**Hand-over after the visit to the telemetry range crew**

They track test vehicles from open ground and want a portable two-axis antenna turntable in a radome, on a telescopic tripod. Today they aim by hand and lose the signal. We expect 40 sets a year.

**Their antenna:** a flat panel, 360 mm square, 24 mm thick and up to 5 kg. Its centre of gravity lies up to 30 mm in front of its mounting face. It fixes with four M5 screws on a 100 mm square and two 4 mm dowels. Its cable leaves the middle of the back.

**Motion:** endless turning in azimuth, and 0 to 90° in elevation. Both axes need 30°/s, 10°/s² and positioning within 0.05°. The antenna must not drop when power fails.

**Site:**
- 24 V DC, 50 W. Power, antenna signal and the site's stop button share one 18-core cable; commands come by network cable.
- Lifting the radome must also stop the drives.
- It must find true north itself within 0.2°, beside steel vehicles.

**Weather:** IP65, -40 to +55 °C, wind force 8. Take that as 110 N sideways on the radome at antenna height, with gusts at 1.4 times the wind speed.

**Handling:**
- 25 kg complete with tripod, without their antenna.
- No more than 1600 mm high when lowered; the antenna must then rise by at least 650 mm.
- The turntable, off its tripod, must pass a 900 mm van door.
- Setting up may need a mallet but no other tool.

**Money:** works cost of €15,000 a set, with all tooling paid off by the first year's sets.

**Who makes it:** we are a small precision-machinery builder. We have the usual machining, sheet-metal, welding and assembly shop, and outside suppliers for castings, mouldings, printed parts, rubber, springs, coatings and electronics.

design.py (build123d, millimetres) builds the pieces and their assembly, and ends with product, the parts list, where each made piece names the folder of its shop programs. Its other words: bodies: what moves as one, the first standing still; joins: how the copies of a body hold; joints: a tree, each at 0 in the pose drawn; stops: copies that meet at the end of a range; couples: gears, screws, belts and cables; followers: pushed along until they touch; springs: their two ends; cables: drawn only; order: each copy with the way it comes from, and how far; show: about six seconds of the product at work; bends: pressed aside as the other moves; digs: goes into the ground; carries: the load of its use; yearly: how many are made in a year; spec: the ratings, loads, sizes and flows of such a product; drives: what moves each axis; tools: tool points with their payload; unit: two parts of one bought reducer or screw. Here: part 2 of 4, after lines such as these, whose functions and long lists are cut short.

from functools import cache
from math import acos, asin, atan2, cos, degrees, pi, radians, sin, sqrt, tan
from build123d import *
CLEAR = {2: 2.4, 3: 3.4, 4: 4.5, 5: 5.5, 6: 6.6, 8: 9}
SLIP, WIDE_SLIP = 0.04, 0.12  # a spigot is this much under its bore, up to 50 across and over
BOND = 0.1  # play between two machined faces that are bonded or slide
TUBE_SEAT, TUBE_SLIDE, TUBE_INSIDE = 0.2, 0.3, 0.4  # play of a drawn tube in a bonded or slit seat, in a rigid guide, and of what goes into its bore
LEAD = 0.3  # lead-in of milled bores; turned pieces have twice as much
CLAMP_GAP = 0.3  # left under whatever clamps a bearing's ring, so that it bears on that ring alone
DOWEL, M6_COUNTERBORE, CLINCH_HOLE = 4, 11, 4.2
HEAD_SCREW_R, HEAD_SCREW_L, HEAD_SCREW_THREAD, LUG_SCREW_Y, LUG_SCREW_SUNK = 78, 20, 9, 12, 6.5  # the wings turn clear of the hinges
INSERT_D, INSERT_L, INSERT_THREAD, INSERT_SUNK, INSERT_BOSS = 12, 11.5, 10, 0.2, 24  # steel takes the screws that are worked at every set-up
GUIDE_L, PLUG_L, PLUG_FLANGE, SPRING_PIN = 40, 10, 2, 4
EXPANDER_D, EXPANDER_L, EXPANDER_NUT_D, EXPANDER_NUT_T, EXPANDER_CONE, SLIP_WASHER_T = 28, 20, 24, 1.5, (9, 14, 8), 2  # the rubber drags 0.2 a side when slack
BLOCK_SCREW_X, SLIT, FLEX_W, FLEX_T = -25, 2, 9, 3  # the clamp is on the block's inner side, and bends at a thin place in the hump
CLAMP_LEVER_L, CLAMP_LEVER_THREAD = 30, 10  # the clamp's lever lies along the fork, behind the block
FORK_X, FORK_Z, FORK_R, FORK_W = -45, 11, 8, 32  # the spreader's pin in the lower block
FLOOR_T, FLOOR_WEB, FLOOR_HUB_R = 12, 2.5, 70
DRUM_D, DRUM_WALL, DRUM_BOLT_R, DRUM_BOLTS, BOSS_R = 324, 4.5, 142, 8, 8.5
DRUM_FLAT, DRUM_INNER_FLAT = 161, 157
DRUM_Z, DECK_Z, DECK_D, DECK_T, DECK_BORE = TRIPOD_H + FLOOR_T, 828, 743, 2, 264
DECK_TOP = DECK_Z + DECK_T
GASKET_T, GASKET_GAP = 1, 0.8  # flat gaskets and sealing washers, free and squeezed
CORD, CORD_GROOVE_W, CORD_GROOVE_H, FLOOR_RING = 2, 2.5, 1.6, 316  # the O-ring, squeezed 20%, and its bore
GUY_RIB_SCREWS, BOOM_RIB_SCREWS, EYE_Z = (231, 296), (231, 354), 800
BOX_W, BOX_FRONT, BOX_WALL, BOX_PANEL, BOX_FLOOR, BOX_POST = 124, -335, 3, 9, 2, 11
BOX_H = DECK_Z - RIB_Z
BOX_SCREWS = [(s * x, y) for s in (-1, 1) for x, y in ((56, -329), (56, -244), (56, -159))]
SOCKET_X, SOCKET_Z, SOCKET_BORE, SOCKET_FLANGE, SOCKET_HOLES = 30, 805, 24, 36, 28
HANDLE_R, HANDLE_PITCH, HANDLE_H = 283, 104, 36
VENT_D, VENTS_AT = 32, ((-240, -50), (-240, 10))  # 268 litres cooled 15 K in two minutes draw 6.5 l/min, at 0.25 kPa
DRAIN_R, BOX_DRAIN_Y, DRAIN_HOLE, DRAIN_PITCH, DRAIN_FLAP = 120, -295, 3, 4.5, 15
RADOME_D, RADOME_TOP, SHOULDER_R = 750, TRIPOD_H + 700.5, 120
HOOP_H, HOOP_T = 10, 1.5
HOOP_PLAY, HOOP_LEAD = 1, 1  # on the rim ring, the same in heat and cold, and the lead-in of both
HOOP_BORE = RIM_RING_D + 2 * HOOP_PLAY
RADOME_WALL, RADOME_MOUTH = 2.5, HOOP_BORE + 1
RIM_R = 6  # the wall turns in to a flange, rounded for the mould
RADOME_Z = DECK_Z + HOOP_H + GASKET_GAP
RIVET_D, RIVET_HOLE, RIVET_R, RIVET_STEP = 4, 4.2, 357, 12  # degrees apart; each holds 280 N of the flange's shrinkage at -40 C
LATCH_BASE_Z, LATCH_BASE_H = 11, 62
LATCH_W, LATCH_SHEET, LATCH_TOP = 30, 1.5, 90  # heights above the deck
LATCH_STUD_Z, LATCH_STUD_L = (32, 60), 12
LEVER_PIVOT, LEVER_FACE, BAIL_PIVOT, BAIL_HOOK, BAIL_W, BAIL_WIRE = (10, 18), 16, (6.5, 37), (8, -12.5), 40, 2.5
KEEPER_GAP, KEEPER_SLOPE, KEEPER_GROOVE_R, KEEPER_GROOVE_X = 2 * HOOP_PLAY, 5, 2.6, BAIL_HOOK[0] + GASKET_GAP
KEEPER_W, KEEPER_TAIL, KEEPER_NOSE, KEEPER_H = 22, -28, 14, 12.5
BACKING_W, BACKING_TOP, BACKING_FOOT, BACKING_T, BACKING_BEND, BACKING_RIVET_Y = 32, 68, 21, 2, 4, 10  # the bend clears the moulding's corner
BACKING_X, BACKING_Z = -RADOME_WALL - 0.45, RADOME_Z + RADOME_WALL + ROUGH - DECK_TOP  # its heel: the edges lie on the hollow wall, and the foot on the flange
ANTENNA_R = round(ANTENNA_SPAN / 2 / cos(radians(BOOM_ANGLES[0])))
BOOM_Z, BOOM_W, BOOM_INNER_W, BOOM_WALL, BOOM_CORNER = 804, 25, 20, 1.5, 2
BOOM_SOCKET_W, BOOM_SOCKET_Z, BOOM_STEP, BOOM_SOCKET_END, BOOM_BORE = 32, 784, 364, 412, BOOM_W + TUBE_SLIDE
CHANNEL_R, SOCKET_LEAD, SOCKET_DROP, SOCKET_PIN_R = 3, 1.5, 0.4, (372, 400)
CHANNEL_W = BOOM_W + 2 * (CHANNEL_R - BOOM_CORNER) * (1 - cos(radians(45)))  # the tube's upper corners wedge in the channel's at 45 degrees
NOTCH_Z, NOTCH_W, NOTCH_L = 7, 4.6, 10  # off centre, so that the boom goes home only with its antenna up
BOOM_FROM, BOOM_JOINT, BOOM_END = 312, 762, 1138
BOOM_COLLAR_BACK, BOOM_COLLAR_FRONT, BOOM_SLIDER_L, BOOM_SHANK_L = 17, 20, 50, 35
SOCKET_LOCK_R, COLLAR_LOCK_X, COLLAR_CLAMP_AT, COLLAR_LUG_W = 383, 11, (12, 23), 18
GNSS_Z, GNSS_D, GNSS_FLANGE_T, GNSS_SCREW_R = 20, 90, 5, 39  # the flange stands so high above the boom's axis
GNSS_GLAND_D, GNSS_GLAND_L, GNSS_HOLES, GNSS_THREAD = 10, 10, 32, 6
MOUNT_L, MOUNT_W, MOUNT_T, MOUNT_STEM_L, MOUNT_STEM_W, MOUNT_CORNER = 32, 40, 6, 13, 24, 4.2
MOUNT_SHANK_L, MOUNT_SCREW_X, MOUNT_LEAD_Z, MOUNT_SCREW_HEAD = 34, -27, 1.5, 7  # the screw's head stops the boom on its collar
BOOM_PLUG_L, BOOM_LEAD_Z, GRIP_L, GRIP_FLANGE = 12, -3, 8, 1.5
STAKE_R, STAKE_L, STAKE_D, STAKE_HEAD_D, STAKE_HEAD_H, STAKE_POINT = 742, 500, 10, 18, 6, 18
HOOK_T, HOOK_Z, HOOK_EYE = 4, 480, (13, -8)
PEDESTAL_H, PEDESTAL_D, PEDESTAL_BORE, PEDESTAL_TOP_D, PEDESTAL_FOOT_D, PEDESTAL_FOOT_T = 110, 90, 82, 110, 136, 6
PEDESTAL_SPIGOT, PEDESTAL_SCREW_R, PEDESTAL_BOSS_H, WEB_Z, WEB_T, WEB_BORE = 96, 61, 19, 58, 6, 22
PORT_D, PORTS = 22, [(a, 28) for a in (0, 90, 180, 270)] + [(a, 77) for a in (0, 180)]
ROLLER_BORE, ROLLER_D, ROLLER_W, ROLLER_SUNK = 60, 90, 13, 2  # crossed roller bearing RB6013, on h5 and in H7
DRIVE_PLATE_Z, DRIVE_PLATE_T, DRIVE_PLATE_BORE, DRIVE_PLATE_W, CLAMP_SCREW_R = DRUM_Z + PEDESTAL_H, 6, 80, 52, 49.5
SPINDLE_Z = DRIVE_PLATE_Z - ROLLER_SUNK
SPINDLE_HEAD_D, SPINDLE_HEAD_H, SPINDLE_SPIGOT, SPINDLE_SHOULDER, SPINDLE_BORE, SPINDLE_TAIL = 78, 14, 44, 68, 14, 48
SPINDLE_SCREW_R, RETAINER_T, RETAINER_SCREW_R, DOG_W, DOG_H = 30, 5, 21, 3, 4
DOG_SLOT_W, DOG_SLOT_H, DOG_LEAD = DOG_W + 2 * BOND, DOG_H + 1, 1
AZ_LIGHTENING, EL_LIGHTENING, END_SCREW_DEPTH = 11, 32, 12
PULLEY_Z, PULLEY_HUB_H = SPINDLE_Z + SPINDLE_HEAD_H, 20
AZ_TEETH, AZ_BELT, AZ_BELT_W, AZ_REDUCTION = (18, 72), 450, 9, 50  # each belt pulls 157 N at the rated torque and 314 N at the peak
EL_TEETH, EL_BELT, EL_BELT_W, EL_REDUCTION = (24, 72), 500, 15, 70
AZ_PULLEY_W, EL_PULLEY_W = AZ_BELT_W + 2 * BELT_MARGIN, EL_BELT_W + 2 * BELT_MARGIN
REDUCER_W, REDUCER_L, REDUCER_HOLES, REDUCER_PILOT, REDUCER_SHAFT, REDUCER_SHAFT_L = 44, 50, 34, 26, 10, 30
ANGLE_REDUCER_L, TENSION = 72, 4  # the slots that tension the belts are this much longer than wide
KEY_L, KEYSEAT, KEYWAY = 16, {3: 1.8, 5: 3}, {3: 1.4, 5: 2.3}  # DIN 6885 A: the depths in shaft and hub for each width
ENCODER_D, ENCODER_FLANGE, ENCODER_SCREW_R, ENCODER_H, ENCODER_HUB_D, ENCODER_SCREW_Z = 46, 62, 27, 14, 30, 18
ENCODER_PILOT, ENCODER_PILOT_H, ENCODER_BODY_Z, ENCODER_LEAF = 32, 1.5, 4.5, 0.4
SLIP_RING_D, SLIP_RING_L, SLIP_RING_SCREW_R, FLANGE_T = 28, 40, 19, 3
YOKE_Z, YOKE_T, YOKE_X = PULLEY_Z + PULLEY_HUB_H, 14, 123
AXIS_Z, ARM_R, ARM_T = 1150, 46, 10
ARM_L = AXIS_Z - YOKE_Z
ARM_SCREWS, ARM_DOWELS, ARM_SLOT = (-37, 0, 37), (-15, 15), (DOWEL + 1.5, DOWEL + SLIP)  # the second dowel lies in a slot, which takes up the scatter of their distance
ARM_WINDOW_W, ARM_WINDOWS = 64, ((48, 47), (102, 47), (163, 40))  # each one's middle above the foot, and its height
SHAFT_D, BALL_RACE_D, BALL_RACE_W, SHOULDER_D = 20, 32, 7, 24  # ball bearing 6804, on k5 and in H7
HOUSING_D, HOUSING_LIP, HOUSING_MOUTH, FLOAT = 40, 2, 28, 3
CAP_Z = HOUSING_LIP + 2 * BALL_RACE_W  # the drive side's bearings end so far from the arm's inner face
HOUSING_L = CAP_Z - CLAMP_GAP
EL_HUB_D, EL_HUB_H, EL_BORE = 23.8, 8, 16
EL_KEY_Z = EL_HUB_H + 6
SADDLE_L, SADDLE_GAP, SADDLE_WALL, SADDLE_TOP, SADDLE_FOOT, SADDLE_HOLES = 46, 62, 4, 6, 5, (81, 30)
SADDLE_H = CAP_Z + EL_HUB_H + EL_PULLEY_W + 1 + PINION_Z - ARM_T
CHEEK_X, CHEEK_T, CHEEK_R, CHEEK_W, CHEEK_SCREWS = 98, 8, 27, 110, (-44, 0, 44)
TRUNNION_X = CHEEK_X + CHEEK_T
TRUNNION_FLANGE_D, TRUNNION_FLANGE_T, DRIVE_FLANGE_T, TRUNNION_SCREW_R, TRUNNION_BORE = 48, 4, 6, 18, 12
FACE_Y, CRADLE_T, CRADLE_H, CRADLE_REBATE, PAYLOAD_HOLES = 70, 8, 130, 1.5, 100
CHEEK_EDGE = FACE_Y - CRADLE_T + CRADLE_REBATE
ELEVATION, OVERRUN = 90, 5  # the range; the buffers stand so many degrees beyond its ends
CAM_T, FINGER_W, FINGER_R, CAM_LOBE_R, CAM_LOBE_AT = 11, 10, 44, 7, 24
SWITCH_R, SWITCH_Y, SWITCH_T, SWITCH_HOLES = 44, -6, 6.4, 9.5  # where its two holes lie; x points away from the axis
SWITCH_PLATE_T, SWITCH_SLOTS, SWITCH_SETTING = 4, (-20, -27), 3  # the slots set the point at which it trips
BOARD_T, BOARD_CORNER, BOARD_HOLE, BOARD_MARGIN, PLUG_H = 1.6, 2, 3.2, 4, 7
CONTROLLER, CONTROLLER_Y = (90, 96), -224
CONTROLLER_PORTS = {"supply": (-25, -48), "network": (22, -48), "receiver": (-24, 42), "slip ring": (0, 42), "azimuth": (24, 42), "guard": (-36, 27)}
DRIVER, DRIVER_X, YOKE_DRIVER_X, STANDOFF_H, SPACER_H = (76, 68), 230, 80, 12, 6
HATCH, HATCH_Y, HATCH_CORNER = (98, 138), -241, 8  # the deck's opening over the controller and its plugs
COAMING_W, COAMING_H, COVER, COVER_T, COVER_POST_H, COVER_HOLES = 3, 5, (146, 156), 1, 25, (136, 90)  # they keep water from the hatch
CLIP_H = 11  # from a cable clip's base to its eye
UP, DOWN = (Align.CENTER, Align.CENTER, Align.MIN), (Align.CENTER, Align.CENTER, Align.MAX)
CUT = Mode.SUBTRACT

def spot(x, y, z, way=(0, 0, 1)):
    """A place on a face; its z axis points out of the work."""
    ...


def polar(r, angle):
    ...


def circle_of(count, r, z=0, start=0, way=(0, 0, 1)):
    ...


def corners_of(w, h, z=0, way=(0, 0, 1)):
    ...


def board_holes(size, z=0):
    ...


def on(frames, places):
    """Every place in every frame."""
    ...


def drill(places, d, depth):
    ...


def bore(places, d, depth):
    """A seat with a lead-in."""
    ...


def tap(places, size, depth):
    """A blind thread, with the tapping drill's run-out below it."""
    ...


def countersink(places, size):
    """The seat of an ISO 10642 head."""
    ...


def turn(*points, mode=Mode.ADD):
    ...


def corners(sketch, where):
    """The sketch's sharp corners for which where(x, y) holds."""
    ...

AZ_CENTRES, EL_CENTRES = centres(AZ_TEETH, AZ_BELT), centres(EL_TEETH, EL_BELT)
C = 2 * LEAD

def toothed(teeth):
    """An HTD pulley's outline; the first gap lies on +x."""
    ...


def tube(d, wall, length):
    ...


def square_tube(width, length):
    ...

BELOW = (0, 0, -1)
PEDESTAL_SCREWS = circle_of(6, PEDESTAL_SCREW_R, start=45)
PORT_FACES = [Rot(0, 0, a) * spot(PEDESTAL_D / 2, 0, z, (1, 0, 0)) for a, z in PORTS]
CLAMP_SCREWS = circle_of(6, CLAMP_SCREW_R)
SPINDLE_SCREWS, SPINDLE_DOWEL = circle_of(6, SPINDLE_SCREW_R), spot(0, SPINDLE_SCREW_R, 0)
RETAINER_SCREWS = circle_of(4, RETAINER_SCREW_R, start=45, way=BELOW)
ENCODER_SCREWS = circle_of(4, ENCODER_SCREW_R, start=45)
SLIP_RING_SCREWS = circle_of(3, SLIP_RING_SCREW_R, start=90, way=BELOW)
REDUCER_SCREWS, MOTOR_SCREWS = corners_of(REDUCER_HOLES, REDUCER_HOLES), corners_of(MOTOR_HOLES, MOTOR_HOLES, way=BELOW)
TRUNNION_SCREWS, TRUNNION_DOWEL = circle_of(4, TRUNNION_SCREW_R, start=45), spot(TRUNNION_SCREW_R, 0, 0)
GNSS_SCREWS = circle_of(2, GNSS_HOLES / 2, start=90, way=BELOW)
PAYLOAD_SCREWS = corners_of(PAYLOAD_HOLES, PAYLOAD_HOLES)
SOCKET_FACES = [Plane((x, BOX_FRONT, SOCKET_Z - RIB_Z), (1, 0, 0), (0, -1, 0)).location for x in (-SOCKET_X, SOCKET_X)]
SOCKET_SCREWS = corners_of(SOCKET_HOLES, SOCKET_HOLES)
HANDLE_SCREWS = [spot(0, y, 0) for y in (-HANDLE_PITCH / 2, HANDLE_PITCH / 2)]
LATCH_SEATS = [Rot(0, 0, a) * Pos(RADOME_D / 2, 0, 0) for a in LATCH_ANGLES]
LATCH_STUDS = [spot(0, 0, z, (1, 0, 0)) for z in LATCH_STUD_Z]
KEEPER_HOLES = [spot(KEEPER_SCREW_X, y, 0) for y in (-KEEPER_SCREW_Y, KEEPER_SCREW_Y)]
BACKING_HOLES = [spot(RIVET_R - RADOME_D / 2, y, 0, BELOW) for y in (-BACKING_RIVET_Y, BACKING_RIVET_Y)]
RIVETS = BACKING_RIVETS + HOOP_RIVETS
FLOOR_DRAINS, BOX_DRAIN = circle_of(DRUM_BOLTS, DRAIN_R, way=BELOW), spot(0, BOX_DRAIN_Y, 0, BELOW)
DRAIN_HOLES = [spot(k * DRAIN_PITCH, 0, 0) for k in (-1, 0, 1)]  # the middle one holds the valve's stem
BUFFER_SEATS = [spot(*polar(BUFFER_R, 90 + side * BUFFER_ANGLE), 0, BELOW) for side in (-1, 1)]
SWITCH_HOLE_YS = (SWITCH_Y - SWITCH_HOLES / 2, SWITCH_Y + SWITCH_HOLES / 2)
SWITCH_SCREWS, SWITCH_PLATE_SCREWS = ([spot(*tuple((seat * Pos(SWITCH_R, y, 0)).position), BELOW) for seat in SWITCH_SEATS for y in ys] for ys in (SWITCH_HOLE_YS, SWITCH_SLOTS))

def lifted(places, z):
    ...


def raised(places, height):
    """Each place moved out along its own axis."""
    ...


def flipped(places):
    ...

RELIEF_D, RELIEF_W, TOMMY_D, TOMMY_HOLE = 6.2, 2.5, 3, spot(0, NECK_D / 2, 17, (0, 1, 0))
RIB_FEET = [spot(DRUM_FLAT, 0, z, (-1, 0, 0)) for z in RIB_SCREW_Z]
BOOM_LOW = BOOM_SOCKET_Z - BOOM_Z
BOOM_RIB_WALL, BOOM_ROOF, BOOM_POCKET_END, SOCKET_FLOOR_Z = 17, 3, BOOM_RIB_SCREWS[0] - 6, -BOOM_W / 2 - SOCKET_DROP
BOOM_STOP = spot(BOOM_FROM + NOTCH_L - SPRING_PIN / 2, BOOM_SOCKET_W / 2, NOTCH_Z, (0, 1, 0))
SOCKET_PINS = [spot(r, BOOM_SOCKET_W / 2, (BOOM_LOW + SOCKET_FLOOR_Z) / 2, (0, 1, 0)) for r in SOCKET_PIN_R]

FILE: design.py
SOCKET_LOCK = spot(SOCKET_LOCK_R, 0, BOOM_LOW, BELOW)


@cache
def make_boom_rib():
    """A channel, open below, for the boom and its cable. The thumb screw wedges the tube into its rounded corners, which centre it.
    Origin on the centre line, at the boom's height."""
    high, start = DECK_Z - BOOM_Z, DRUM_FLAT + BOOM_RIB_WALL
    with BuildPart() as rib:
        with BuildSketch(Plane.XZ):
            Polygon((DRUM_FLAT, BOOM_LOW), (BOOM_SOCKET_END, BOOM_LOW), (BOOM_SOCKET_END, BOOM_SOCKET_W / 2), (BOOM_STEP, BOOM_SOCKET_W / 2), (BOOM_STEP, high), (DRUM_FLAT, high), align=None)
        extrude(amount=BOOM_SOCKET_W / 2, both=True)
        with BuildSketch(Plane.XY.offset(BOOM_LOW)):
            with Locations((start, 0)):
                RectangleRounded(BOOM_POCKET_END - start, CHANNEL_W, 5.5, align=(Align.MIN, Align.CENTER))
        extrude(amount=high - BOOM_ROOF - BOOM_LOW, mode=CUT)
        for lead, depth, slope in ((0, BOOM_SOCKET_END - (start + BOOM_POCKET_END) / 2, 0), (SOCKET_LEAD, SOCKET_LEAD, 45)):  # the channel, and its lead-in
            with BuildSketch(Plane.YZ.offset(BOOM_SOCKET_END)):
                with Locations((0, CHANNEL_W / 2 + lead)):
                    RectangleRounded(CHANNEL_W + 2 * lead, 2 * CHANNEL_W, CHANNEL_R + lead, align=(Align.CENTER, Align.MAX))
            extrude(amount=-depth, taper=slope, mode=CUT)
        tap(lifted(RIB_FEET, -BOOM_Z), 5, 12)
        tap([spot(r, 0, high) for r in BOOM_RIB_SCREWS], 4, 7.5)
        drill([BOOM_STOP, *SOCKET_PINS], SPRING_PIN, BOOM_SOCKET_W)
    return rib.part


@cache
def make_socket_floor():
    """Pinned into the end of the boom rib's channel; it carries the thumb screw. Origin as the rib's."""
    with BuildPart() as floor:
        with Locations((BOOM_STEP, 0, BOOM_LOW)):
            Box(BOOM_SOCKET_END - BOOM_STEP, CHANNEL_W - BOND, SOCKET_FLOOR_Z - BOOM_LOW, align=(Align.MIN, Align.CENTER, Align.MIN))
        chamfer(floor.edges().group_by(Axis.X)[-1].sort_by(Axis.Z)[-1], SOCKET_LEAD)
        drill(SOCKET_PINS, SPRING_PIN, BOOM_SOCKET_W)
        drill([SOCKET_LOCK], 6, -BOOM_LOW)
    return floor.part


@cache
def box_outline():
    with BuildSketch(mode=Mode.PRIVATE) as outline:
        with Locations((0, BOX_FRONT)):
            Rectangle(BOX_W, -BOX_FRONT - 100, align=(Align.CENTER, Align.MIN))
        Circle(DRUM_D / 2 + 0.5, mode=CUT)
        fillet(corners(outline, lambda x, y: y < BOX_FRONT + 1), 6)
        fillet(corners(outline, lambda x, y: y > BOX_FRONT + 100), 2)
    return outline.sketch


@cache
def box_room():
    with BuildSketch(mode=Mode.PRIVATE) as room:
        with Locations((0, BOX_FRONT + BOX_PANEL)):
            Rectangle(BOX_W - 2 * BOX_WALL, -BOX_FRONT - 100, align=(Align.CENTER, Align.MIN))
        Circle(DRUM_D / 2 + 0.5 + BOX_WALL, mode=CUT)
        add(room.faces().sort_by(SortBy.AREA)[-1], mode=Mode.REPLACE)
        fillet(room.vertices(), 16)
        with Locations(*BOX_SCREWS[1::3]):
            Circle(5.5, mode=CUT)
        fillet(corners(room, lambda x, y: True), 6.5)
    return room.sketch


@cache
def make_connector_box():
    """Carries the two sockets and the controller; origin on the centre line, at the box's underside."""
    posts = on(Pos(0, CONTROLLER_Y, BOX_POST), board_holes(CONTROLLER))
    with BuildPart() as box:
        extrude(box_outline(), BOX_H)
        extrude(box_room().moved(Pos(0, 0, BOX_FLOOR)), BOX_H, mode=CUT)
        with Locations(*posts):
            Cylinder(3.5, BOX_POST, align=DOWN)
        tap(posts, 3, 7)
        tap([spot(*p, BOX_H) for p in BOX_SCREWS], 4, 10)
        drill(SOCKET_FACES, SOCKET_BORE, BOX_PANEL + 1)
        tap(on(SOCKET_FACES, SOCKET_SCREWS), 3, 5.5)
        drill(on(BOX_DRAIN, DRAIN_HOLES), DRAIN_HOLE, BOX_FLOOR)
    return box.part


@cache
def make_socket_gasket():
    with BuildPart() as gasket:
        with BuildSketch():
            RectangleRounded(SOCKET_FLANGE, SOCKET_FLANGE, 4)
            Circle(SOCKET_BORE / 2, mode=CUT)
        extrude(amount=GASKET_T)
        drill(lifted(SOCKET_SCREWS, GASKET_T), CLEAR[3], GASKET_T)
    return gasket.part


# ================================================================ radome
@cache
def radome_skin(wall=0):
    """The closed moulding's outside, or with a wall its inside."""
    with BuildPart() as skin:
        with Locations((0, 0, wall)):
            Cylinder(RADOME_D / 2 - wall, RADOME_TOP - RADOME_Z - 2 * wall, align=UP)
        fillet(skin.edges().filter_by(GeomType.CIRCLE).sort_by(Axis.Z)[-1], SHOULDER_R - wall)
        fillet(skin.edges().filter_by(GeomType.CIRCLE).sort_by(Axis.Z)[0], RIM_R - wall)
    return skin.part


@cache
def make_radome():
    outside, inside = radome_skin(), radome_skin(RADOME_WALL)
    with BuildPart() as radome:
        add(outside)
        add(inside, mode=CUT)
        Cylinder(RADOME_MOUTH / 2, 2 * RADOME_WALL, align=UP, mode=CUT)
        drill(lifted(on(LATCH_SEATS, raised(LATCH_STUDS, 1)), DECK_TOP - RADOME_Z), CLEAR[4], 3 * RADOME_WALL)
        drill(RIVETS, CLEAR[4], RADOME_WALL)
    return radome.part


@cache
def make_radome_hoop():
    """A rolled angle, riveted under the radome's flange: it holds the rim to size, and is the seal's land. Origin at the skirt's lower edge."""
    r, inside, land = RADOME_D / 2, HOOP_BORE / 2, HOOP_H - HOOP_T
    with BuildPart() as hoop:
        turn((r - HOOP_T, 0), (r, 0), (r, HOOP_H), (inside, HOOP_H), (inside, land, HOOP_LEAD), (r - HOOP_T, land))
        drill(lifted(RIVETS, land), RIVET_HOLE, HOOP_T)
    return hoop.part


@cache
def make_latch_pad():
    """Beds a latch on the round wall and seals its studs."""
    with BuildPart() as pad:
        with BuildSketch():
            with Locations((0, LATCH_BASE_Z)):
                RectangleRounded(LATCH_W, LATCH_BASE_H, 3, align=(Align.CENTER, Align.MIN))
            with Locations(*[(0, z) for z in LATCH_STUD_Z]):
                Circle(CLEAR[4] / 2, mode=CUT)
        extrude(amount=GASKET_T)
    return pad.part


@cache
def make_latch_backing():
    """An angle that ties a latch to the hoop, past the soft wall. Origin as the keeper's."""
    with BuildPart() as backing:
        with BuildSketch(Plane.XZ) as section:
            with Locations((BACKING_X, BACKING_Z)):
                Rectangle(BACKING_T, BACKING_TOP - BACKING_Z, align=(Align.MAX, Align.MIN))
                Rectangle(BACKING_FOOT, BACKING_T, align=(Align.MAX, Align.MIN))
            for inset, radius in ((BACKING_T, BACKING_BEND), (0, BACKING_BEND + BACKING_T)):
                fillet(section.vertices().sort_by_distance((BACKING_X - inset, BACKING_Z + inset))[0], radius)
        extrude(amount=BACKING_W / 2, both=True)
        drill(raised(LATCH_STUDS, BACKING_X), CLEAR[4], BACKING_T)
        drill(lifted(BACKING_HOLES, BACKING_Z), RIVET_HOLE, BACKING_T)
    return backing.part


@cache
def make_keeper():
    """Origin on the radome's outside, at the deck's top. The hoop's skirt stands on it, and the latch's bail lies in its groove."""
    with BuildPart() as keeper:
        with BuildSketch(Plane.XZ):
            Polygon((KEEPER_TAIL, -KEEPER_H), (KEEPER_NOSE, -KEEPER_H), (KEEPER_NOSE, -KEEPER_SLOPE), (KEEPER_NOSE - KEEPER_SLOPE, 0),
                    (KEEPER_GAP, 0), (KEEPER_GAP, -DECK_T), (KEEPER_TAIL, -DECK_T), align=None)
            with Locations((KEEPER_GROOVE_X, BAIL_HOOK[1] + BAIL_WIRE / 2 - KEEPER_GROOVE_R)):
                Circle(KEEPER_GROOVE_R, mode=CUT)
        extrude(amount=KEEPER_W / 2, both=True)
        drill(KEEPER_HOLES, 4, KEEPER_H)
    return keeper.part


# ================================================================ booms and stakes
@cache
def make_outer_boom():
    with BuildPart() as boom:
        add(square_tube(BOOM_W, BOOM_JOINT - BOOM_FROM))
        with Locations((0, 0, NOTCH_Z)):
            Box(NOTCH_L, BOOM_W, NOTCH_W, align=(Align.MIN, Align.CENTER, Align.CENTER), mode=CUT)
    return boom.part


MOUNT_SCREW = spot(MOUNT_SCREW_X, 0, -BOOM_INNER_W / 2, BELOW)
BOOM_TIP_HOLE = Pos(BOOM_END - BOOM_JOINT, 0, 0) * MOUNT_SCREW
BOOM_SHANK_W = BOOM_INNER_W - 2 * BOOM_WALL - TUBE_SEAT


@cache
def make_inner_boom():
    with BuildPart() as boom:
        add(square_tube(BOOM_INNER_W, BOOM_END - BOOM_JOINT))
        drill([BOOM_TIP_HOLE], CLEAR[4], BOOM_WALL)
    return boom.part


COLLAR_BOSS_Z, NUT_SUNK = -19, 3
BOOM_CLAMP_SCREW, BOOM_CLAMP_NUT = (Plane((COLLAR_CLAMP_AT[0], side * y, COLLAR_CLAMP_AT[1]), (1, 0, 0), (0, side, 0)).location
                                    for side, y in ((1, COLLAR_LUG_W / 2), (-1, COLLAR_LUG_W / 2 - NUT_SUNK)))


@cache
def make_boom_collar():
    """Bonded on the outer boom; a wing screw closes it on the inner boom, and a thumb screw locks that. Origin at the outer boom's end."""
    with BuildPart() as collar:
        with BuildSketch(Plane.YZ.offset(-BOOM_COLLAR_BACK)):
            RectangleRounded(BOOM_SOCKET_W, BOOM_SOCKET_W, 3)
        extrude(amount=BOOM_COLLAR_BACK + BOOM_COLLAR_FRONT)
        with BuildSketch(Plane.XZ):
            with Locations(COLLAR_CLAMP_AT):
                Circle(7)
                Rectangle(14, 10, align=(Align.CENTER, Align.MAX))
        extrude(amount=COLLAR_LUG_W / 2, both=True)
        with Locations((COLLAR_LOCK_X, 0, COLLAR_BOSS_Z)):
            Cylinder(7, 5, align=UP)
        with BuildSketch(Plane.YZ):
            RectangleRounded(BOOM_BORE, BOOM_BORE, BOOM_CORNER)
        extrude(amount=-BOOM_COLLAR_BACK, mode=CUT)
        with BuildSketch(Plane.YZ):
            RectangleRounded(BOOM_INNER_W + 0.4, BOOM_INNER_W + 0.4, BOOM_CORNER)
        extrude(amount=BOOM_COLLAR_FRONT, mode=CUT)
        with Locations((3, 0, 0)):
            Box(BOOM_COLLAR_FRONT, SLIT, 40, align=(Align.MIN, Align.CENTER, Align.MIN), mode=CUT)
            Box(1.5, 40, 40, align=(Align.MIN, Align.CENTER, Align.MIN), mode=CUT)
        drill([BOOM_CLAMP_SCREW], CLEAR[4], COLLAR_LUG_W)
        with BuildSketch(BOOM_CLAMP_NUT):  # keeps the M4 nut from turning
            RegularPolygon(3.65, 6, major_radius=False)
        extrude(amount=NUT_SUNK, mode=CUT)
        drill([spot(COLLAR_LOCK_X, 0, COLLAR_BOSS_Z, BELOW)], 7, -COLLAR_BOSS_Z)  # for an M6 heat-set insert
    return collar.part


SLIDER_BORE = 10  # passes an SMA plug


@cache
def make_boom_slider():
    """Bonded into the inner boom; it carries the boom's bending into the outer boom, and stops on the collar."""
    head = BOOM_W - 2 * BOOM_WALL - TUBE_INSIDE
    with BuildPart() as slider:
        with BuildSketch(Plane.YZ):
            RectangleRounded(head, head, BOOM_CORNER)
        extrude(amount=-BOOM_SLIDER_L)
        with BuildSketch(Plane.YZ):
            RectangleRounded(BOOM_SHANK_W, BOOM_SHANK_W, BOOM_CORNER)
        extrude(amount=BOOM_SHANK_L)
        drill([spot(BOOM_SHANK_L, 0, 0, (1, 0, 0))], SLIDER_BORE, BOOM_SLIDER_L + BOOM_SHANK_L)
    return slider.part


PLUG_GRIP = spot(BOOM_PLUG_L, 0, BOOM_LEAD_Z, (1, 0, 0))


@cache
def make_boom_plug():
    """Bonded into the outer boom's root, under the notch; it holds the lead's fixed end, and water passes its corners."""
    wide = BOOM_W - 2 * BOOM_WALL - TUBE_SEAT
    with BuildPart() as plug:
        with BuildSketch(Plane.YZ):
            with Locations((0, -wide / 2)):
                RectangleRounded(wide, (wide - NOTCH_W) / 2 + NOTCH_Z, 5, align=(Align.CENTER, Align.MIN))
        extrude(amount=BOOM_PLUG_L)
        chamfer(plug.faces().sort_by(Axis.X)[-1].edges(), C)
        bore([PLUG_GRIP], SLIDER_BORE, BOOM_PLUG_L)
    return plug.part


GNSS_SEAT = Pos(ANTENNA_R - BOOM_END, 0, GNSS_Z)


@cache
def make_antenna_mount():
    """Plugs into the inner boom and holds the antenna clear above it; the lead runs through its stem. Origin at the boom's end."""
    with BuildPart() as mount:
        with BuildSketch(Plane.YZ) as section:
            with Locations((0, GNSS_Z)):
                Rectangle(MOUNT_W, MOUNT_T, align=(Align.CENTER, Align.MAX))
                Rectangle(MOUNT_STEM_W, GNSS_Z + MOUNT_STEM_W / 2, align=(Align.CENTER, Align.MAX))
            fillet(corners(section, lambda x, y: abs(x) < MOUNT_W / 2 - 1), MOUNT_CORNER)
        extrude(amount=MOUNT_L)
        with Locations((MOUNT_STEM_L, 0, GNSS_Z - MOUNT_T)):
            Box(MOUNT_L, MOUNT_W, MOUNT_W, align=(Align.MIN, Align.CENTER, Align.MAX), mode=CUT)
        with BuildSketch(Plane.YZ):  # it lies on the tube's lower wall, where its screw pulls it
            with Locations((0, -TUBE_SEAT / 2)):
                RectangleRounded(BOOM_SHANK_W, BOOM_SHANK_W, BOOM_CORNER)
        extrude(amount=-MOUNT_SHANK_L)
        chamfer(mount.faces().sort_by(Axis.X)[0].edges(), C)
        drill([spot(MOUNT_STEM_L, 0, MOUNT_LEAD_Z, (1, 0, 0))], SLIDER_BORE, MOUNT_STEM_L + MOUNT_SHANK_L)
        drill([GNSS_SEAT], GNSS_GLAND_D + 2 * BOND, MOUNT_T)
        drill(on(GNSS_SEAT, flipped(GNSS_SCREWS)), CLEAR[3], MOUNT_T)
        drill([MOUNT_SCREW], 4, BOOM_INNER_W / 2)
    return mount.part


@cache
def make_stake():
    neck = STAKE_L - STAKE_HEAD_H
    with BuildPart() as stake:
        turn((0, 0), (1, 0), (STAKE_D / 2, STAKE_POINT), (STAKE_D / 2, neck), (STAKE_HEAD_D / 2, neck), (STAKE_HEAD_D / 2, STAKE_L), (0, STAKE_L))
    return stake.part


@cache
def make_stake_hook():
    """Origin at its upper corner on the stake."""
    with BuildPart() as hook:
        with BuildSketch() as outline:
            Polygon((0, 0), (0, -22), (4, -22), (4, -17), (11, -17), (11, -34), (22, -34), (22, 0), align=None)
            fillet(corners(outline, lambda x, y: x > 10 and (y < -30 or y > -1)), 5)
            fillet(corners(outline, lambda x, y: -18 < y < -16), 3)
            with Locations(HOOK_EYE):
                Circle(3, mode=CUT)
        extrude(amount=HOOK_T)
    return hook.part


# ================================================================ azimuth axis
PILOT_SEAT_Z = WEB_Z + WEB_T - ENCODER_PILOT_H - 0.5


@cache
def make_pedestal():
    """The seats of the bearing and of the encoder's pilot are bored in one chucking."""
    inside, seat = PEDESTAL_BORE / 2, PEDESTAL_H - ROLLER_SUNK - ROLLER_W
    spigot, boss, top = (PEDESTAL_SPIGOT - WIDE_SLIP) / 2, PEDESTAL_H - PEDESTAL_BOSS_H, PEDESTAL_H - CLAMP_GAP
    with BuildPart() as pedestal:
        turn((inside, -2, LEAD), (spigot, -2, C), (spigot, 0), (PEDESTAL_FOOT_D / 2, 0, C), (PEDESTAL_FOOT_D / 2, PEDESTAL_FOOT_T), (PEDESTAL_D / 2, PEDESTAL_FOOT_T),
             (PEDESTAL_D / 2, boss), (PEDESTAL_TOP_D / 2, boss), (PEDESTAL_TOP_D / 2, top, C), (ROLLER_D / 2, top, C), (ROLLER_D / 2, seat), (inside, seat, LEAD),
             (inside, WEB_Z + WEB_T), (ENCODER_PILOT / 2, WEB_Z + WEB_T, LEAD), (ENCODER_PILOT / 2, PILOT_SEAT_Z), (WEB_BORE / 2, PILOT_SEAT_Z), (WEB_BORE / 2, WEB_Z, LEAD), (inside, WEB_Z))
        drill(lifted(PEDESTAL_SCREWS, PEDESTAL_FOOT_T), CLEAR[5], PEDESTAL_FOOT_T)
        tap(lifted(CLAMP_SCREWS, top), 4, 10)
        drill(lifted(ENCODER_SCREWS, WEB_Z + WEB_T), 4, WEB_T)
        drill(lifted(SLIP_RING_SCREWS, WEB_Z), 3, WEB_T)
        drill(PORT_FACES, PORT_D, 10)
    return pedestal.part


@cache
def make_spindle():
    """Origin on the shoulder that lies on the bearing. The tail carries the encoder, and its slot drives the slip ring."""
    top, tail, journal = YOKE_Z + 4 - SPINDLE_Z, (SHAFT_D - SLIP) / 2, CLAMP_GAP - ROLLER_W
    with BuildPart() as spindle:
        turn((SPINDLE_BORE / 2, -SPINDLE_TAIL, LEAD), (tail, -SPINDLE_TAIL, C), (tail, journal), (ROLLER_BORE / 2, journal, C), (ROLLER_BORE / 2, 0), (SPINDLE_SHOULDER / 2, 0),
             (SPINDLE_SHOULDER / 2, 1), (SPINDLE_HEAD_D / 2, 1, LEAD), (SPINDLE_HEAD_D / 2, SPINDLE_HEAD_H, C), ((SPINDLE_SPIGOT - SLIP) / 2, SPINDLE_HEAD_H),
             ((SPINDLE_SPIGOT - SLIP) / 2, top, C), (17, top, 1), (17, 2), (SPINDLE_BORE / 2, 2, 1))
        tap(lifted(SPINDLE_SCREWS, SPINDLE_HEAD_H), 4, 8)
        drill(lifted([SPINDLE_DOWEL], SPINDLE_HEAD_H), DOWEL, 7)
        tap(lifted(RETAINER_SCREWS, journal), 4, 9)
        with Locations((0, 0, -SPINDLE_TAIL)):
            Box(2 * SHAFT_D, DOG_SLOT_W, DOG_SLOT_H, align=UP, mode=CUT)
        with BuildSketch(Plane.YZ):
            with Locations((0, -SPINDLE_TAIL)):
                RegularPolygon(DOG_SLOT_W / 2 + DOG_LEAD, 4)
        extrude(amount=SHAFT_D, both=True, mode=CUT)
    return spindle.part


@cache
def make_retainer():
    """Clamps the bearing's inner ring against the spindle's shoulder."""
    with BuildPart() as retainer:
        turn((SHAFT_D / 2, 0, LEAD), (SPINDLE_SHOULDER / 2, 0, C), (SPINDLE_SHOULDER / 2, RETAINER_T, LEAD), (SHAFT_D / 2, RETAINER_T, C))
        drill(RETAINER_SCREWS, CLEAR[4], RETAINER_T)
    return retainer.part

@cache
def make_drive_plate():
    """Clamps the bearing's outer ring and carries the azimuth reducer, which slides in its slots to tension the belt."""
    spigot = (ROLLER_D - WIDE_SLIP) / 2
    with BuildPart() as plate:
        with BuildSketch() as outline:
            Circle(PEDESTAL_TOP_D / 2)
            Rectangle(DRIVE_PLATE_W, AZ_CENTRES + DRIVE_PLATE_W / 2, align=(Align.CENTER, Align.MIN))
            fillet(corners(outline, lambda x, y: y < AZ_CENTRES), 20)
            fillet(corners(outline, lambda x, y: y > AZ_CENTRES), 6)
        extrude(amount=DRIVE_PLATE_T)
        turn((0, 0), (0, -ROLLER_SUNK), (spigot, -ROLLER_SUNK, LEAD), (spigot, 0))
        drill([spot(0, 0, DRIVE_PLATE_T)], DRIVE_PLATE_BORE, DRIVE_PLATE_T + ROLLER_SUNK)
        with BuildSketch():
            with Locations((0, AZ_CENTRES)):
                SlotCenterToCenter(TENSION, REDUCER_PILOT + BOND, rotation=90)
                with GridLocations(REDUCER_HOLES, REDUCER_HOLES, 2, 2):
                    SlotCenterToCenter(TENSION, CLEAR[4], rotation=90)
        extrude(amount=DRIVE_PLATE_T, mode=CUT)
        drill(lifted(CLAMP_SCREWS, DRIVE_PLATE_T), CLEAR[4], DRIVE_PLATE_T)
    return plate.part


@cache
def make_azimuth_pulley():
    with BuildPart() as pulley:
        extrude(toothed(AZ_TEETH[1]), AZ_PULLEY_W)
        Cylinder(37, PULLEY_HUB_H, align=UP)
        bore([spot(0, 0, 0, BELOW)], SPINDLE_SPIGOT, PULLEY_HUB_H)
        drill(circle_of(18, 45, AZ_PULLEY_W), AZ_LIGHTENING, AZ_PULLEY_W)
        drill(lifted(SPINDLE_SCREWS, PULLEY_HUB_H), CLEAR[4], PULLEY_HUB_H)
        drill(lifted([SPINDLE_DOWEL], PULLEY_HUB_H), DOWEL, PULLEY_HUB_H)
    return pulley.part


# ================================================================ yoke and elevation axis
@cache
def make_yoke_base():
    with BuildPart() as base:
        with BuildSketch():
            Rectangle(2 * YOKE_X, 2 * ARM_R)
            with Locations((-79, 0), (79, 0)):
                RectangleRounded(54, 2 * ARM_R - 14, 8, mode=CUT)
        extrude(amount=YOKE_T)
        bore([spot(0, 0, 0, BELOW)], SPINDLE_SPIGOT, YOKE_T)
        drill(lifted(SPINDLE_SCREWS, YOKE_T), CLEAR[4], YOKE_T)
        drill(lifted([SPINDLE_DOWEL], YOKE_T), DOWEL, YOKE_T)
        tap(on(Pos(YOKE_DRIVER_X, 0, YOKE_T), board_holes(DRIVER)), 3, 8)
        for side in (-1, 1):
            tap([spot(side * YOKE_X, y, YOKE_T / 2, (side, 0, 0)) for y in ARM_SCREWS], 5, 12)
            drill([spot(side * YOKE_X, y, YOKE_T / 2, (side, 0, 0)) for y in ARM_DOWELS], DOWEL, 9)
    return base.part


ARM_FOOT_SCREWS = [spot(x, YOKE_T / 2 - ARM_L, ARM_T) for x in ARM_SCREWS]
ARM_FOOT_DOWELS = [spot(x, YOKE_T / 2 - ARM_L, ARM_T) for x in ARM_DOWELS]


SADDLE_SCREWS = corners_of(*SADDLE_HOLES)


@cache
def make_yoke_arm():
    """Both arms are alike. Origin on the elevation axis, on the inner face; y points up."""
    with BuildPart() as arm:
        with BuildSketch():
            Circle(ARM_R)
            Rectangle(2 * ARM_R, ARM_L, align=(Align.CENTER, Align.MAX))
            for y, high in ARM_WINDOWS:
                with Locations((0, y - ARM_L)):
                    RectangleRounded(ARM_WINDOW_W, high, 12, mode=CUT)
        extrude(amount=ARM_T)
        bore([spot(0, 0, ARM_T)], HOUSING_D, ARM_T)
        drill(lifted(ENCODER_SCREWS, ARM_T) + on(Pos(0, -EL_CENTRES, ARM_T), SADDLE_SCREWS), 4, ARM_T)
        drill(ARM_FOOT_SCREWS, CLEAR[5], ARM_T)
        drill(ARM_FOOT_DOWELS[:1], DOWEL, ARM_T)
        with BuildSketch(ARM_FOOT_DOWELS[1]):
            SlotOverall(*ARM_SLOT)
        extrude(amount=-ARM_T, mode=CUT)
        drill(BUFFER_SEATS, 5, ARM_T)
        drill(SWITCH_PLATE_SCREWS, 3, ARM_T)
    return arm.part


@cache
def make_drive_saddle():
    """Holds the elevation drive outside the arm, over its belt; the feet slide to tension that. Origin on the reducer's face."""
    with BuildPart() as saddle:
        Box(SADDLE_GAP + 2 * SADDLE_WALL, SADDLE_L, SADDLE_H, align=UP)
        with Locations((0, 0, SADDLE_H)):
            Box(2 * ARM_R, SADDLE_L, SADDLE_FOOT, align=DOWN)
            Box(SADDLE_GAP, SADDLE_L, SADDLE_H - SADDLE_TOP, align=DOWN, mode=CUT)
        with BuildSketch(Plane.XY.offset(SADDLE_H)):
            with Locations(*SADDLE_SCREWS):
                SlotCenterToCenter(TENSION, CLEAR[4], rotation=90)
        extrude(amount=-SADDLE_FOOT, mode=CUT)
        bore([spot(0, 0, 0, BELOW)], REDUCER_PILOT + SLIP, SADDLE_TOP)
        drill(flipped(REDUCER_SCREWS), CLEAR[4], SADDLE_TOP)
    return saddle.part


@cache
def make_switch_plate():
    """Origin on the elevation axis, in the plate's middle plane."""
    low, high = SWITCH_SLOTS[1] - 4.5, SWITCH_HOLE_YS[1] + 3.5
    with BuildPart() as plate:
        with BuildSketch():
            with Locations((SWITCH_R, (low + high) / 2)):
                RectangleRounded(12, high - low, 3)
            with Locations(*[(SWITCH_R, y) for y in SWITCH_SLOTS]):
                SlotCenterToCenter(SWITCH_SETTING, CLEAR[3], mode=CUT)
            with Locations(*[(SWITCH_R, y) for y in SWITCH_HOLE_YS]):
                Circle(1, mode=CUT)
        extrude(amount=SWITCH_PLATE_T / 2, both=True)
    return plate.part


@cache
def make_bearing_housing():
    body = (HOUSING_D - SLIP) / 2
    with BuildPart() as housing:
        turn((HOUSING_MOUTH / 2, 0, LEAD), (body, 0, C), (body, ARM_T), (ENCODER_FLANGE / 2, ARM_T, LEAD), (ENCODER_FLANGE / 2, HOUSING_L, LEAD),
             (BALL_RACE_D / 2, HOUSING_L, LEAD), (BALL_RACE_D / 2, HOUSING_LIP), (HOUSING_MOUTH / 2, HOUSING_LIP))
        drill(lifted(ENCODER_SCREWS, HOUSING_L), CLEAR[4], HOUSING_L - ARM_T)
    return housing.part


@cache
def make_bearing_cap():
    with BuildPart() as cap:
        Cylinder(ENCODER_FLANGE / 2, FLANGE_T, align=UP)
        drill([spot(0, 0, FLANGE_T)], HOUSING_MOUTH, FLANGE_T)
        drill(lifted(ENCODER_SCREWS, FLANGE_T), CLEAR[4], FLANGE_T)
    return cap.part


TRUNNION_SHOULDER = YOKE_X + HOUSING_LIP - TRUNNION_X
PULLEY_SEAT = YOKE_X + CAP_Z - TRUNNION_X
DRIVE_TRUNNION_L = PULLEY_SEAT + EL_HUB_H + EL_PULLEY_W - CLAMP_GAP
IDLE_TRUNNION_L = YOKE_X + HOUSING_L + ENCODER_SCREW_Z + 3 - TRUNNION_X
PULLEY_KEY = Pos(EL_BORE / 2 - KEYSEAT[5], 0, PULLEY_SEAT + EL_KEY_Z) * Rot(0, 90, 0)


def keyseat(place, width):
    with BuildSketch(place, mode=Mode.PRIVATE) as seat:
        SlotOverall(KEY_L, width)
    extrude(seat.sketch, width, mode=CUT)


def keyway(shaft, width, length):
    """Along a hub's bore, on its +x side."""
    Box(shaft / 2 + KEYWAY[width], width, length, align=(Align.MIN, Align.CENTER, Align.MIN), mode=CUT)


def trunnion(bore_d, flange, hole, *journal):
    """Origin on the face that lies on the cheek."""
    pilot = (SHAFT_D - SLIP) / 2
    with BuildPart(mode=Mode.PRIVATE) as piece:
        turn((bore_d / 2, -4), (pilot, -4, C), (pilot, 0), (TRUNNION_FLANGE_D / 2, 0, LEAD), (TRUNNION_FLANGE_D / 2, flange, LEAD), ((SHOULDER_D - SLIP) / 2, flange), *journal)
        drill(lifted(TRUNNION_SCREWS, flange), hole, flange)
        drill(lifted([TRUNNION_DOWEL], flange), DOWEL, flange)
    return piece.part


@cache
def make_drive_trunnion():
    """Its end screw draws the keyed pulley against both bearings' inner rings."""
    step, end = PULLEY_SEAT - CLAMP_GAP, (EL_BORE - SLIP) / 2
    blank = trunnion(0, DRIVE_FLANGE_T, 4, ((SHOULDER_D - SLIP) / 2, TRUNNION_SHOULDER, LEAD), (SHAFT_D / 2, TRUNNION_SHOULDER), (SHAFT_D / 2, step, C), (end, step),
                     (end, DRIVE_TRUNNION_L, C), (0, DRIVE_TRUNNION_L))
    with BuildPart() as piece:
        add(blank)
        tap([spot(0, 0, DRIVE_TRUNNION_L)], 6, END_SCREW_DEPTH)
        keyseat(PULLEY_KEY, 5)
    return piece.part


@cache
def make_idle_trunnion():
    """Hollow, for the antenna's cable."""
    shoulder, seat, tail = TRUNNION_SHOULDER + FLOAT, TRUNNION_SHOULDER + FLOAT + BALL_RACE_W + 1, (SHAFT_D - SLIP) / 2
    return trunnion(TRUNNION_BORE, TRUNNION_FLANGE_T, CLEAR[4], ((SHOULDER_D - SLIP) / 2, shoulder, LEAD), (SHAFT_D / 2, shoulder), (SHAFT_D / 2, seat), (tail, seat + 1),
                    (tail, IDLE_TRUNNION_L, C), (TRUNNION_BORE / 2, IDLE_TRUNNION_L, C))


@cache
def make_elevation_pulley():
    """It stands outside the arm, so that the belt comes off sideways. Origin on the hub's face."""
    high = EL_HUB_H + EL_PULLEY_W
    with BuildPart() as pulley:
        extrude(toothed(EL_TEETH[1]).moved(Pos(0, 0, EL_HUB_H)), EL_PULLEY_W)
        Cylinder(EL_HUB_D / 2, EL_HUB_H, align=UP)
        bore([spot(0, 0, 0, BELOW)], EL_BORE, high)
        keyway(EL_BORE, 5, high)
        drill(circle_of(6, 35, high, 30), EL_LIGHTENING, EL_PULLEY_W)  # a key passes them to the bearing cap's screws
    return pulley.part


@cache
def make_stop_cam():
    """Its finger meets the buffers, and its lobe the limit switches."""
    with BuildPart() as cam:
        with BuildSketch() as outline:
            Circle(TRUNNION_FLANGE_D / 2)
            with Locations(Rot(0, 0, 90 + ELEVATION / 2)):
                Rectangle(FINGER_R, FINGER_W, align=(Align.MIN, Align.CENTER))
                with Locations((-CAM_LOBE_AT, 0)):
                    Circle(CAM_LOBE_R)
            fillet(corners(outline, lambda x, y: x * x + y * y < TRUNNION_FLANGE_D**2 / 3), 3.5)
            fillet(corners(outline, lambda x, y: True), 2)
        extrude(amount=CAM_T)
        bore([spot(0, 0, 0, BELOW)], SHOULDER_D, CAM_T)
        drill(lifted(TRUNNION_SCREWS, CAM_T), 4, CAM_T)
        drill(lifted([TRUNNION_DOWEL], CAM_T), DOWEL, CAM_T)
    return cam.part


@cache
def make_cheek():
    """Origin on the elevation axis, on the inner face; the antenna lies toward -x."""
    with BuildPart() as cheek:
        with BuildSketch() as outline:
            with BuildLine():
                x, y = polar(CHEEK_R, 60)
                Polyline((x, y), (14 - CHEEK_EDGE, CHEEK_W / 2), (-CHEEK_EDGE, CHEEK_W / 2), (-CHEEK_EDGE, -CHEEK_W / 2), (14 - CHEEK_EDGE, -CHEEK_W / 2), (x, -y))
                ThreePointArc((x, -y), (CHEEK_R, 0), (x, y))
            make_face()
            with Locations((-38, 0)):
                SlotOverall(72, 17, rotation=90, mode=CUT)
        extrude(amount=CHEEK_T)
        bore([spot(0, 0, CHEEK_T)], SHAFT_D, CHEEK_T)
        drill(lifted(TRUNNION_SCREWS, CHEEK_T), CLEAR[4], CHEEK_T)
        drill(lifted([TRUNNION_DOWEL], CHEEK_T), DOWEL, CHEEK_T)
        tap([spot(-CHEEK_EDGE, y, CHEEK_T / 2, (-1, 0, 0)) for y in CHEEK_SCREWS], 4, 11)
    return cheek.part


CRADLE_SCREWS = [spot(side * (CHEEK_X + CHEEK_T / 2), y, CRADLE_T) for side in (-1, 1) for y in CHEEK_SCREWS]


@cache
def make_cradle_plate():
    """The antenna's face: four M5 on a 100 mm square, and two dowel holes."""
    with BuildPart() as plate:
        with BuildSketch():
            RectangleRounded(2 * TRUNNION_X + 6, CRADLE_H, 6)
            RectangleRounded(82, 104, 14, mode=CUT)
            with Locations((-76, 0), (76, 0)):
                RectangleRounded(32, 104, 10, mode=CUT)
        extrude(amount=CRADLE_T)
        with Locations((-CHEEK_X - 10, 0, 0), (CHEEK_X + 10, 0, 0)):
            Box(20, CRADLE_H, CRADLE_REBATE, align=UP, mode=CUT)
        drill(lifted(PAYLOAD_SCREWS, CRADLE_T), 5, CRADLE_T)
        drill([spot(side * PAYLOAD_HOLES / 2, 0, CRADLE_T) for side in (-1, 1)], DOWEL, CRADLE_T)
        drill(CRADLE_SCREWS, CLEAR[4], CRADLE_T)
        countersink(CRADLE_SCREWS, 4)
    return plate.part


# ================================================================ circuit boards
def bare_board(size):
    with BuildPart() as board:
        with BuildSketch():
            RectangleRounded(*size, BOARD_CORNER)
        extrude(amount=BOARD_T)
        drill(board_holes(size, BOARD_T), BOARD_HOLE, BOARD_T)
    return board.part


@cache
def make_controller_board():
    blank, (x, y) = bare_board(CONTROLLER), CONTROLLER_PORTS["network"]
    with BuildPart() as board:
        add(blank)
        drill([spot(x + side * 5.7, y + 10.9, BOARD_T) for side in (-1, 1)], 3.25, BOARD_T)  # the RJ45 jack's pegs
    return board.part


@cache
def make_driver_board():
    return bare_board(DRIVER)


# ================================================================ standard parts
@cache
def cap_screw(size, length):
    head = {2: 3.8, 3: 5.5, 4: 7, 5: 8.5, 6: 10, 8: 13}[size]
    with BuildPart() as screw:
        turn((0, -length), (size / 2, -length, 0.1 * size), (size / 2, 0), (head / 2, 0), (head / 2, size, 0.1 * size), (0, size))
        with BuildSketch(Plane.XY.offset(size)):
            RegularPolygon(0.45 * size, 6)
        extrude(amount=-0.55 * size, mode=CUT)
    return screw.part


@cache
def button_screw(size, length):
    with BuildPart() as screw:
        turn((0, -length), (size / 2, -length, 0.1 * size), (size / 2, 0), (0.95 * size, 0), (0.95 * size, 0.1 * size), (0.75 * size, 0.35 * size), (0.4 * size, 0.55 * size), (0, 0.55 * size))
    return screw.part


@cache
def flat_screw(size, length):
    with BuildPart() as screw:
        turn((0, -length), (size / 2, -length, 0.1 * size), (size / 2, -0.62 * size), (1.12 * size, 0), (0, 0))
    return screw.part


@cache
def hex_screw(size, length, flats, head):
    with BuildPart() as screw:
        with BuildSketch():
            RegularPolygon(flats / 2, 6, major_radius=False)
        extrude(amount=head)
        turn((0, -length), (size / 2, -length, 0.1 * size), (size / 2, 0), (0, 0))
    return screw.part


@cache
def set_screw(size, length):
    with BuildPart() as screw:
        turn((0, -length), (size / 2, -length, 0.1 * size), (size / 2, 0), (0, 0))
    return screw.part


@cache
def nut(size, flats, height):
    with BuildPart() as piece:
        with BuildSketch():
            RegularPolygon(flats / 2, 6, major_radius=False)
            Circle(size / 2, mode=CUT)
        extrude(amount=height)
    return piece.part


@cache
def ring(inside, outside, height):
    return tube(outside, (outside - inside) / 2, height)


@cache
def dowel(length):
    with BuildPart() as pin:
        turn((0, 0), (DOWEL / 2, 0, 0.4), (DOWEL / 2, length, 0.4), (0, length))
    return pin.part


@cache
def spring_pin(length):
    with BuildPart() as pin:
        turn((1.2, -length), (SPRING_PIN / 2, -length, 0.4), (SPRING_PIN / 2, 0, 0.4), (1.2, 0))
    return pin.part


@cache
def heat_insert():
    with BuildPart() as insert:
        turn((3, -8), (3.5, -8), (3.5, 0), (3, 0))
    return insert.part


@cache
def sma_adapter():
    """Origin under its flange, whose O-ring seals it."""
    with BuildPart() as piece:
        turn((0, -12), (3.175, -12, 0.4), (3.175, 0), (5.5, 0), (5.5, 3), (3.175, 3), (3.175, 10, 0.4), (0, 10))
    return piece.part


@cache
def o_ring(inside):
    with BuildPart() as piece:
        Torus((inside + CORD) / 2, CORD / 2)
    return piece.part


@cache
def parallel_key(width):
    with BuildPart() as key:
        with BuildSketch():
            SlotOverall(KEY_L, width)
        extrude(amount=width)
    return key.part


STANDOFF_THREAD = 5


@cache
def blind_standoff(height):
    with BuildPart() as post:
        Cylinder(CLINCH_HOLE / 2, height, align=UP)
        drill([spot(0, 0, height)], 3, STANDOFF_THREAD)
    return post.part


@cache
def cable_clip():
    """The cable runs along x."""
    with BuildPart() as clip:
        Box(16, 10, 2, align=UP)
        with BuildSketch(Plane.YZ):
            Rectangle(6, CLIP_H, align=(Align.CENTER, Align.MIN))
            with Locations((0, CLIP_H)):
                Circle(6.5)
                Circle(5, mode=CUT)
        extrude(amount=3, both=True)
    return clip.part


THUMB_SCREW_L = 14


@cache
def thumb_screw():
    """M6, with a spade head; origin at its tip."""
    with BuildPart() as screw:
        turn((0, 0), (3, 0, 0.6), (3, THUMB_SCREW_L), (4.5, THUMB_SCREW_L), (3, THUMB_SCREW_L + 5), (0, THUMB_SCREW_L + 5))
        with BuildSketch(Plane.YZ):
            with Locations((0, THUMB_SCREW_L + 12)):
                Circle(9)
        extrude(amount=1.5, both=True)
    return screw.part


@cache
def expander_sleeve():
    small, large, cone = EXPANDER_CONE
    with BuildPart() as sleeve:
        turn((CLEAR[6] / 2, 0), (EXPANDER_D / 2, 0, 1), (EXPANDER_D / 2, EXPANDER_L, 1), (large / 2, EXPANDER_L), (small / 2, EXPANDER_L - cone), (CLEAR[6] / 2, EXPANDER_L - cone))
    return sleeve.part


@cache
def expander_nut():
    """Origin under its flange."""
    small, large, cone = EXPANDER_CONE
    with BuildPart() as piece:
        turn((3, -cone), (small / 2, -cone), (large / 2, 0), (EXPANDER_NUT_D / 2, 0), (EXPANDER_NUT_D / 2, EXPANDER_NUT_T), (3, EXPANDER_NUT_T))
    return piece.part


def wings(z):
    """A screw's two wings, from this height up."""
    with BuildSketch(Plane.XZ.shift_origin((0, 0, z)), mode=Mode.PRIVATE) as outline:
        Polygon((-6, 0), (6, 0), (17, 8), (15, 16), (5, 8), (-5, 8), (-15, 16), (-17, 8), align=None)
        fillet(corners(outline, lambda x, y: abs(x) > 10), 2.5)
    extrude(outline.sketch, 1.5, both=True)


@cache
def captive_wing_screw():
    """M8, waisted behind its thread."""
    waist = HEAD_SCREW_THREAD - HEAD_SCREW_L
    with BuildPart() as screw:
        turn((0, -HEAD_SCREW_L), (4, -HEAD_SCREW_L, 0.8), (4, waist), (RELIEF_D / 2, waist), (RELIEF_D / 2, 0), (7.5, 0), (5.5, 10), (0, 10))
        wings(2)
    return screw.part


WING_SCREW_L = 22


@cache
def wing_screw():
    """M4; its shoulder carries the wings clear of the boom's collar."""
    with BuildPart() as screw:
        turn((0, -WING_SCREW_L), (2, -WING_SCREW_L, 0.4), (2, 0), (4, 0), (4, 16), (0, 16))
        wings(8)
    return screw.part


@cache
def lock_pin():
    """Its two balls stand out behind the fork, and sink in while the button is pressed."""
    tip, ball = -FORK_W - 7, 1.2
    with BuildPart() as pin:
        turn((0, tip), (3, tip, 0.8), (3, 0), (5, 0), (5, 2), (4, 3), (4, 9), (6.5, 11), (6.5, 13, 0.5), (2.5, 13), (2.5, 16, 0.5), (0, 16))
        with Locations(*[(side * 2.3, 0, -FORK_W - ball) for side in (-1, 1)]):
            Sphere(ball)
    return pin.part


@cache
def closed_insert():
    """Origin in its mouth."""
    with BuildPart() as insert:
        turn((0, -INSERT_L), (INSERT_D / 2, -INSERT_L, C), (INSERT_D / 2, 0), (4, 0), (4, -INSERT_THREAD), (0, -INSERT_THREAD))
    return insert.part


@cache
def knurled_nut():
    with BuildPart() as piece:
        turn((2.5, 0), (5, 0), (5, 6.5), (10, 6.5, 0.4), (10, 11.5, 0.4), (2.5, 11.5))
    return piece.part


@cache
def clamping_lever():
    """M5; origin on its bearing face, the handle along x. The handle swings half a turn, and lifts off its serration to be set back; it is drawn as one with its nut."""
    with BuildPart() as lever:
        turn((0, 0), (5, 0), (5, 4), (6.5, 4, 0.5), (6.5, 24.5, 1), (0, 24.5))
        with BuildSketch(Plane.XZ) as arm:
            Polygon((0, 13), (CLAMP_LEVER_L, 24), (CLAMP_LEVER_L, 31), (0, 22), align=None)
            fillet(corners(arm, lambda x, y: x > 0), 2.5)
        extrude(amount=3.5, both=True)
        drill([spot(0, 0, 0, BELOW)], 5, CLAMP_LEVER_THREAD)
    return lever.part


@cache
def eye_bolt():
    """DIN 580 M10."""
    with BuildPart() as eye:
        turn((0, -17), (5, -17, 0.8), (5, 0), (12.5, 0), (12.5, 2), (8, 8), (0, 8))
        with Locations(Pos(0, 0, 22.5) * Rot(90, 0, 0)):
            Torus(17.5, 5)
    return eye.part


@cache
def handle():
    with BuildPart() as bow:
        with BuildSketch(Plane.YZ):
            RectangleRounded(HANDLE_PITCH + 10, 2 * HANDLE_H, 15)
            RectangleRounded(HANDLE_PITCH - 10, 2 * HANDLE_H - 16, 7, mode=CUT)
            Rectangle(2 * HANDLE_PITCH, 2 * HANDLE_H, align=(Align.CENTER, Align.MIN), mode=CUT)
        extrude(amount=7, both=True)
        drill(HANDLE_SCREWS, 5, 13)
    return bow.part


@cache
def vent():
    with BuildPart() as plug:
        turn((0, 0), (VENT_D / 2 - 4, 0), (VENT_D / 2 - 4, -10), (VENT_D / 2, -10), (VENT_D / 2, 0), (VENT_D / 2 + 4, 0), (VENT_D / 2 + 4, 10, 2), (0, 10))
    return plug.part


@cache
def drain_valve():
    """A flap under the floor: water on it opens it, and a jet from outside shuts it. Origin on the floor's underside."""
    stem = DRAIN_HOLE / 2
    with BuildPart() as valve:
        turn((0, -FLOOR_WEB - 2), (stem - 0.5, -FLOOR_WEB - 2), (stem + 0.5, -FLOOR_WEB), (stem, -FLOOR_WEB), (stem, 0), (DRAIN_FLAP / 2, 0), (DRAIN_FLAP / 2, 0.5), (stem, 1.5), (0, 1.5))
    return valve.part


@cache
def coaming():
    with BuildPart() as strip:
        with BuildSketch():
            RectangleRounded(HATCH[0] + 2 * COAMING_W, HATCH[1] + 2 * COAMING_W, HATCH_CORNER + COAMING_W)
            RectangleRounded(*HATCH, HATCH_CORNER, mode=CUT)
        extrude(amount=COAMING_H)
    return strip.part


@cache
def grommet():
    """Origin on the pedestal's outside."""
    r, wall = PORT_D / 2, 6.5
    with BuildPart() as piece:
        turn((r - 2, 1.5), (r + 2.5, 1.5), (r + 2.5, 0), (r, 0), (r, -wall), (r + 1, -wall), (r, -wall - 1.5), (r - 2, -wall - 1.5))
    return piece.part


SOCKET_BACK = 16


@cache
def panel_socket(network):
    with BuildPart() as socket:
        with BuildSketch():
            RectangleRounded(SOCKET_FLANGE, SOCKET_FLANGE, 4)
        extrude(amount=2.5)
        turn((0, -SOCKET_BACK), (SOCKET_BORE / 2 - 0.1, -SOCKET_BACK, 1), (SOCKET_BORE / 2 - 0.1, 0), (12, 0), (12, 12, 0.6), (10, 12), (10, 4), (0, 4))
        drill(lifted(SOCKET_SCREWS, 2.5), CLEAR[3], 2.5)
        if network:
            with Locations((0, 0, 4)):
                Box(12, 10, 12, align=DOWN, mode=CUT)
        else:
            with Locations(*circle_of(6, 3.6, 4), *circle_of(12, 7.2, 4)):
                Cylinder(0.6, 6, align=UP)
    return socket.part


@cache
def blind_rivet(grip):
    """As set, with its three legs folded flat; they are drawn as a disc, simplified. Origin under the head."""
    r = RIVET_D / 2
    with BuildPart() as rivet:
        turn((0, -grip - 4), (r, -grip - 4), (r, -grip - 1.5), (5, -grip - 1.5), (5, -grip), (r, -grip), (r, 0), (4, 0), (4, 0.4), (r, 1.3), (0, 1.3))
    return rivet.part
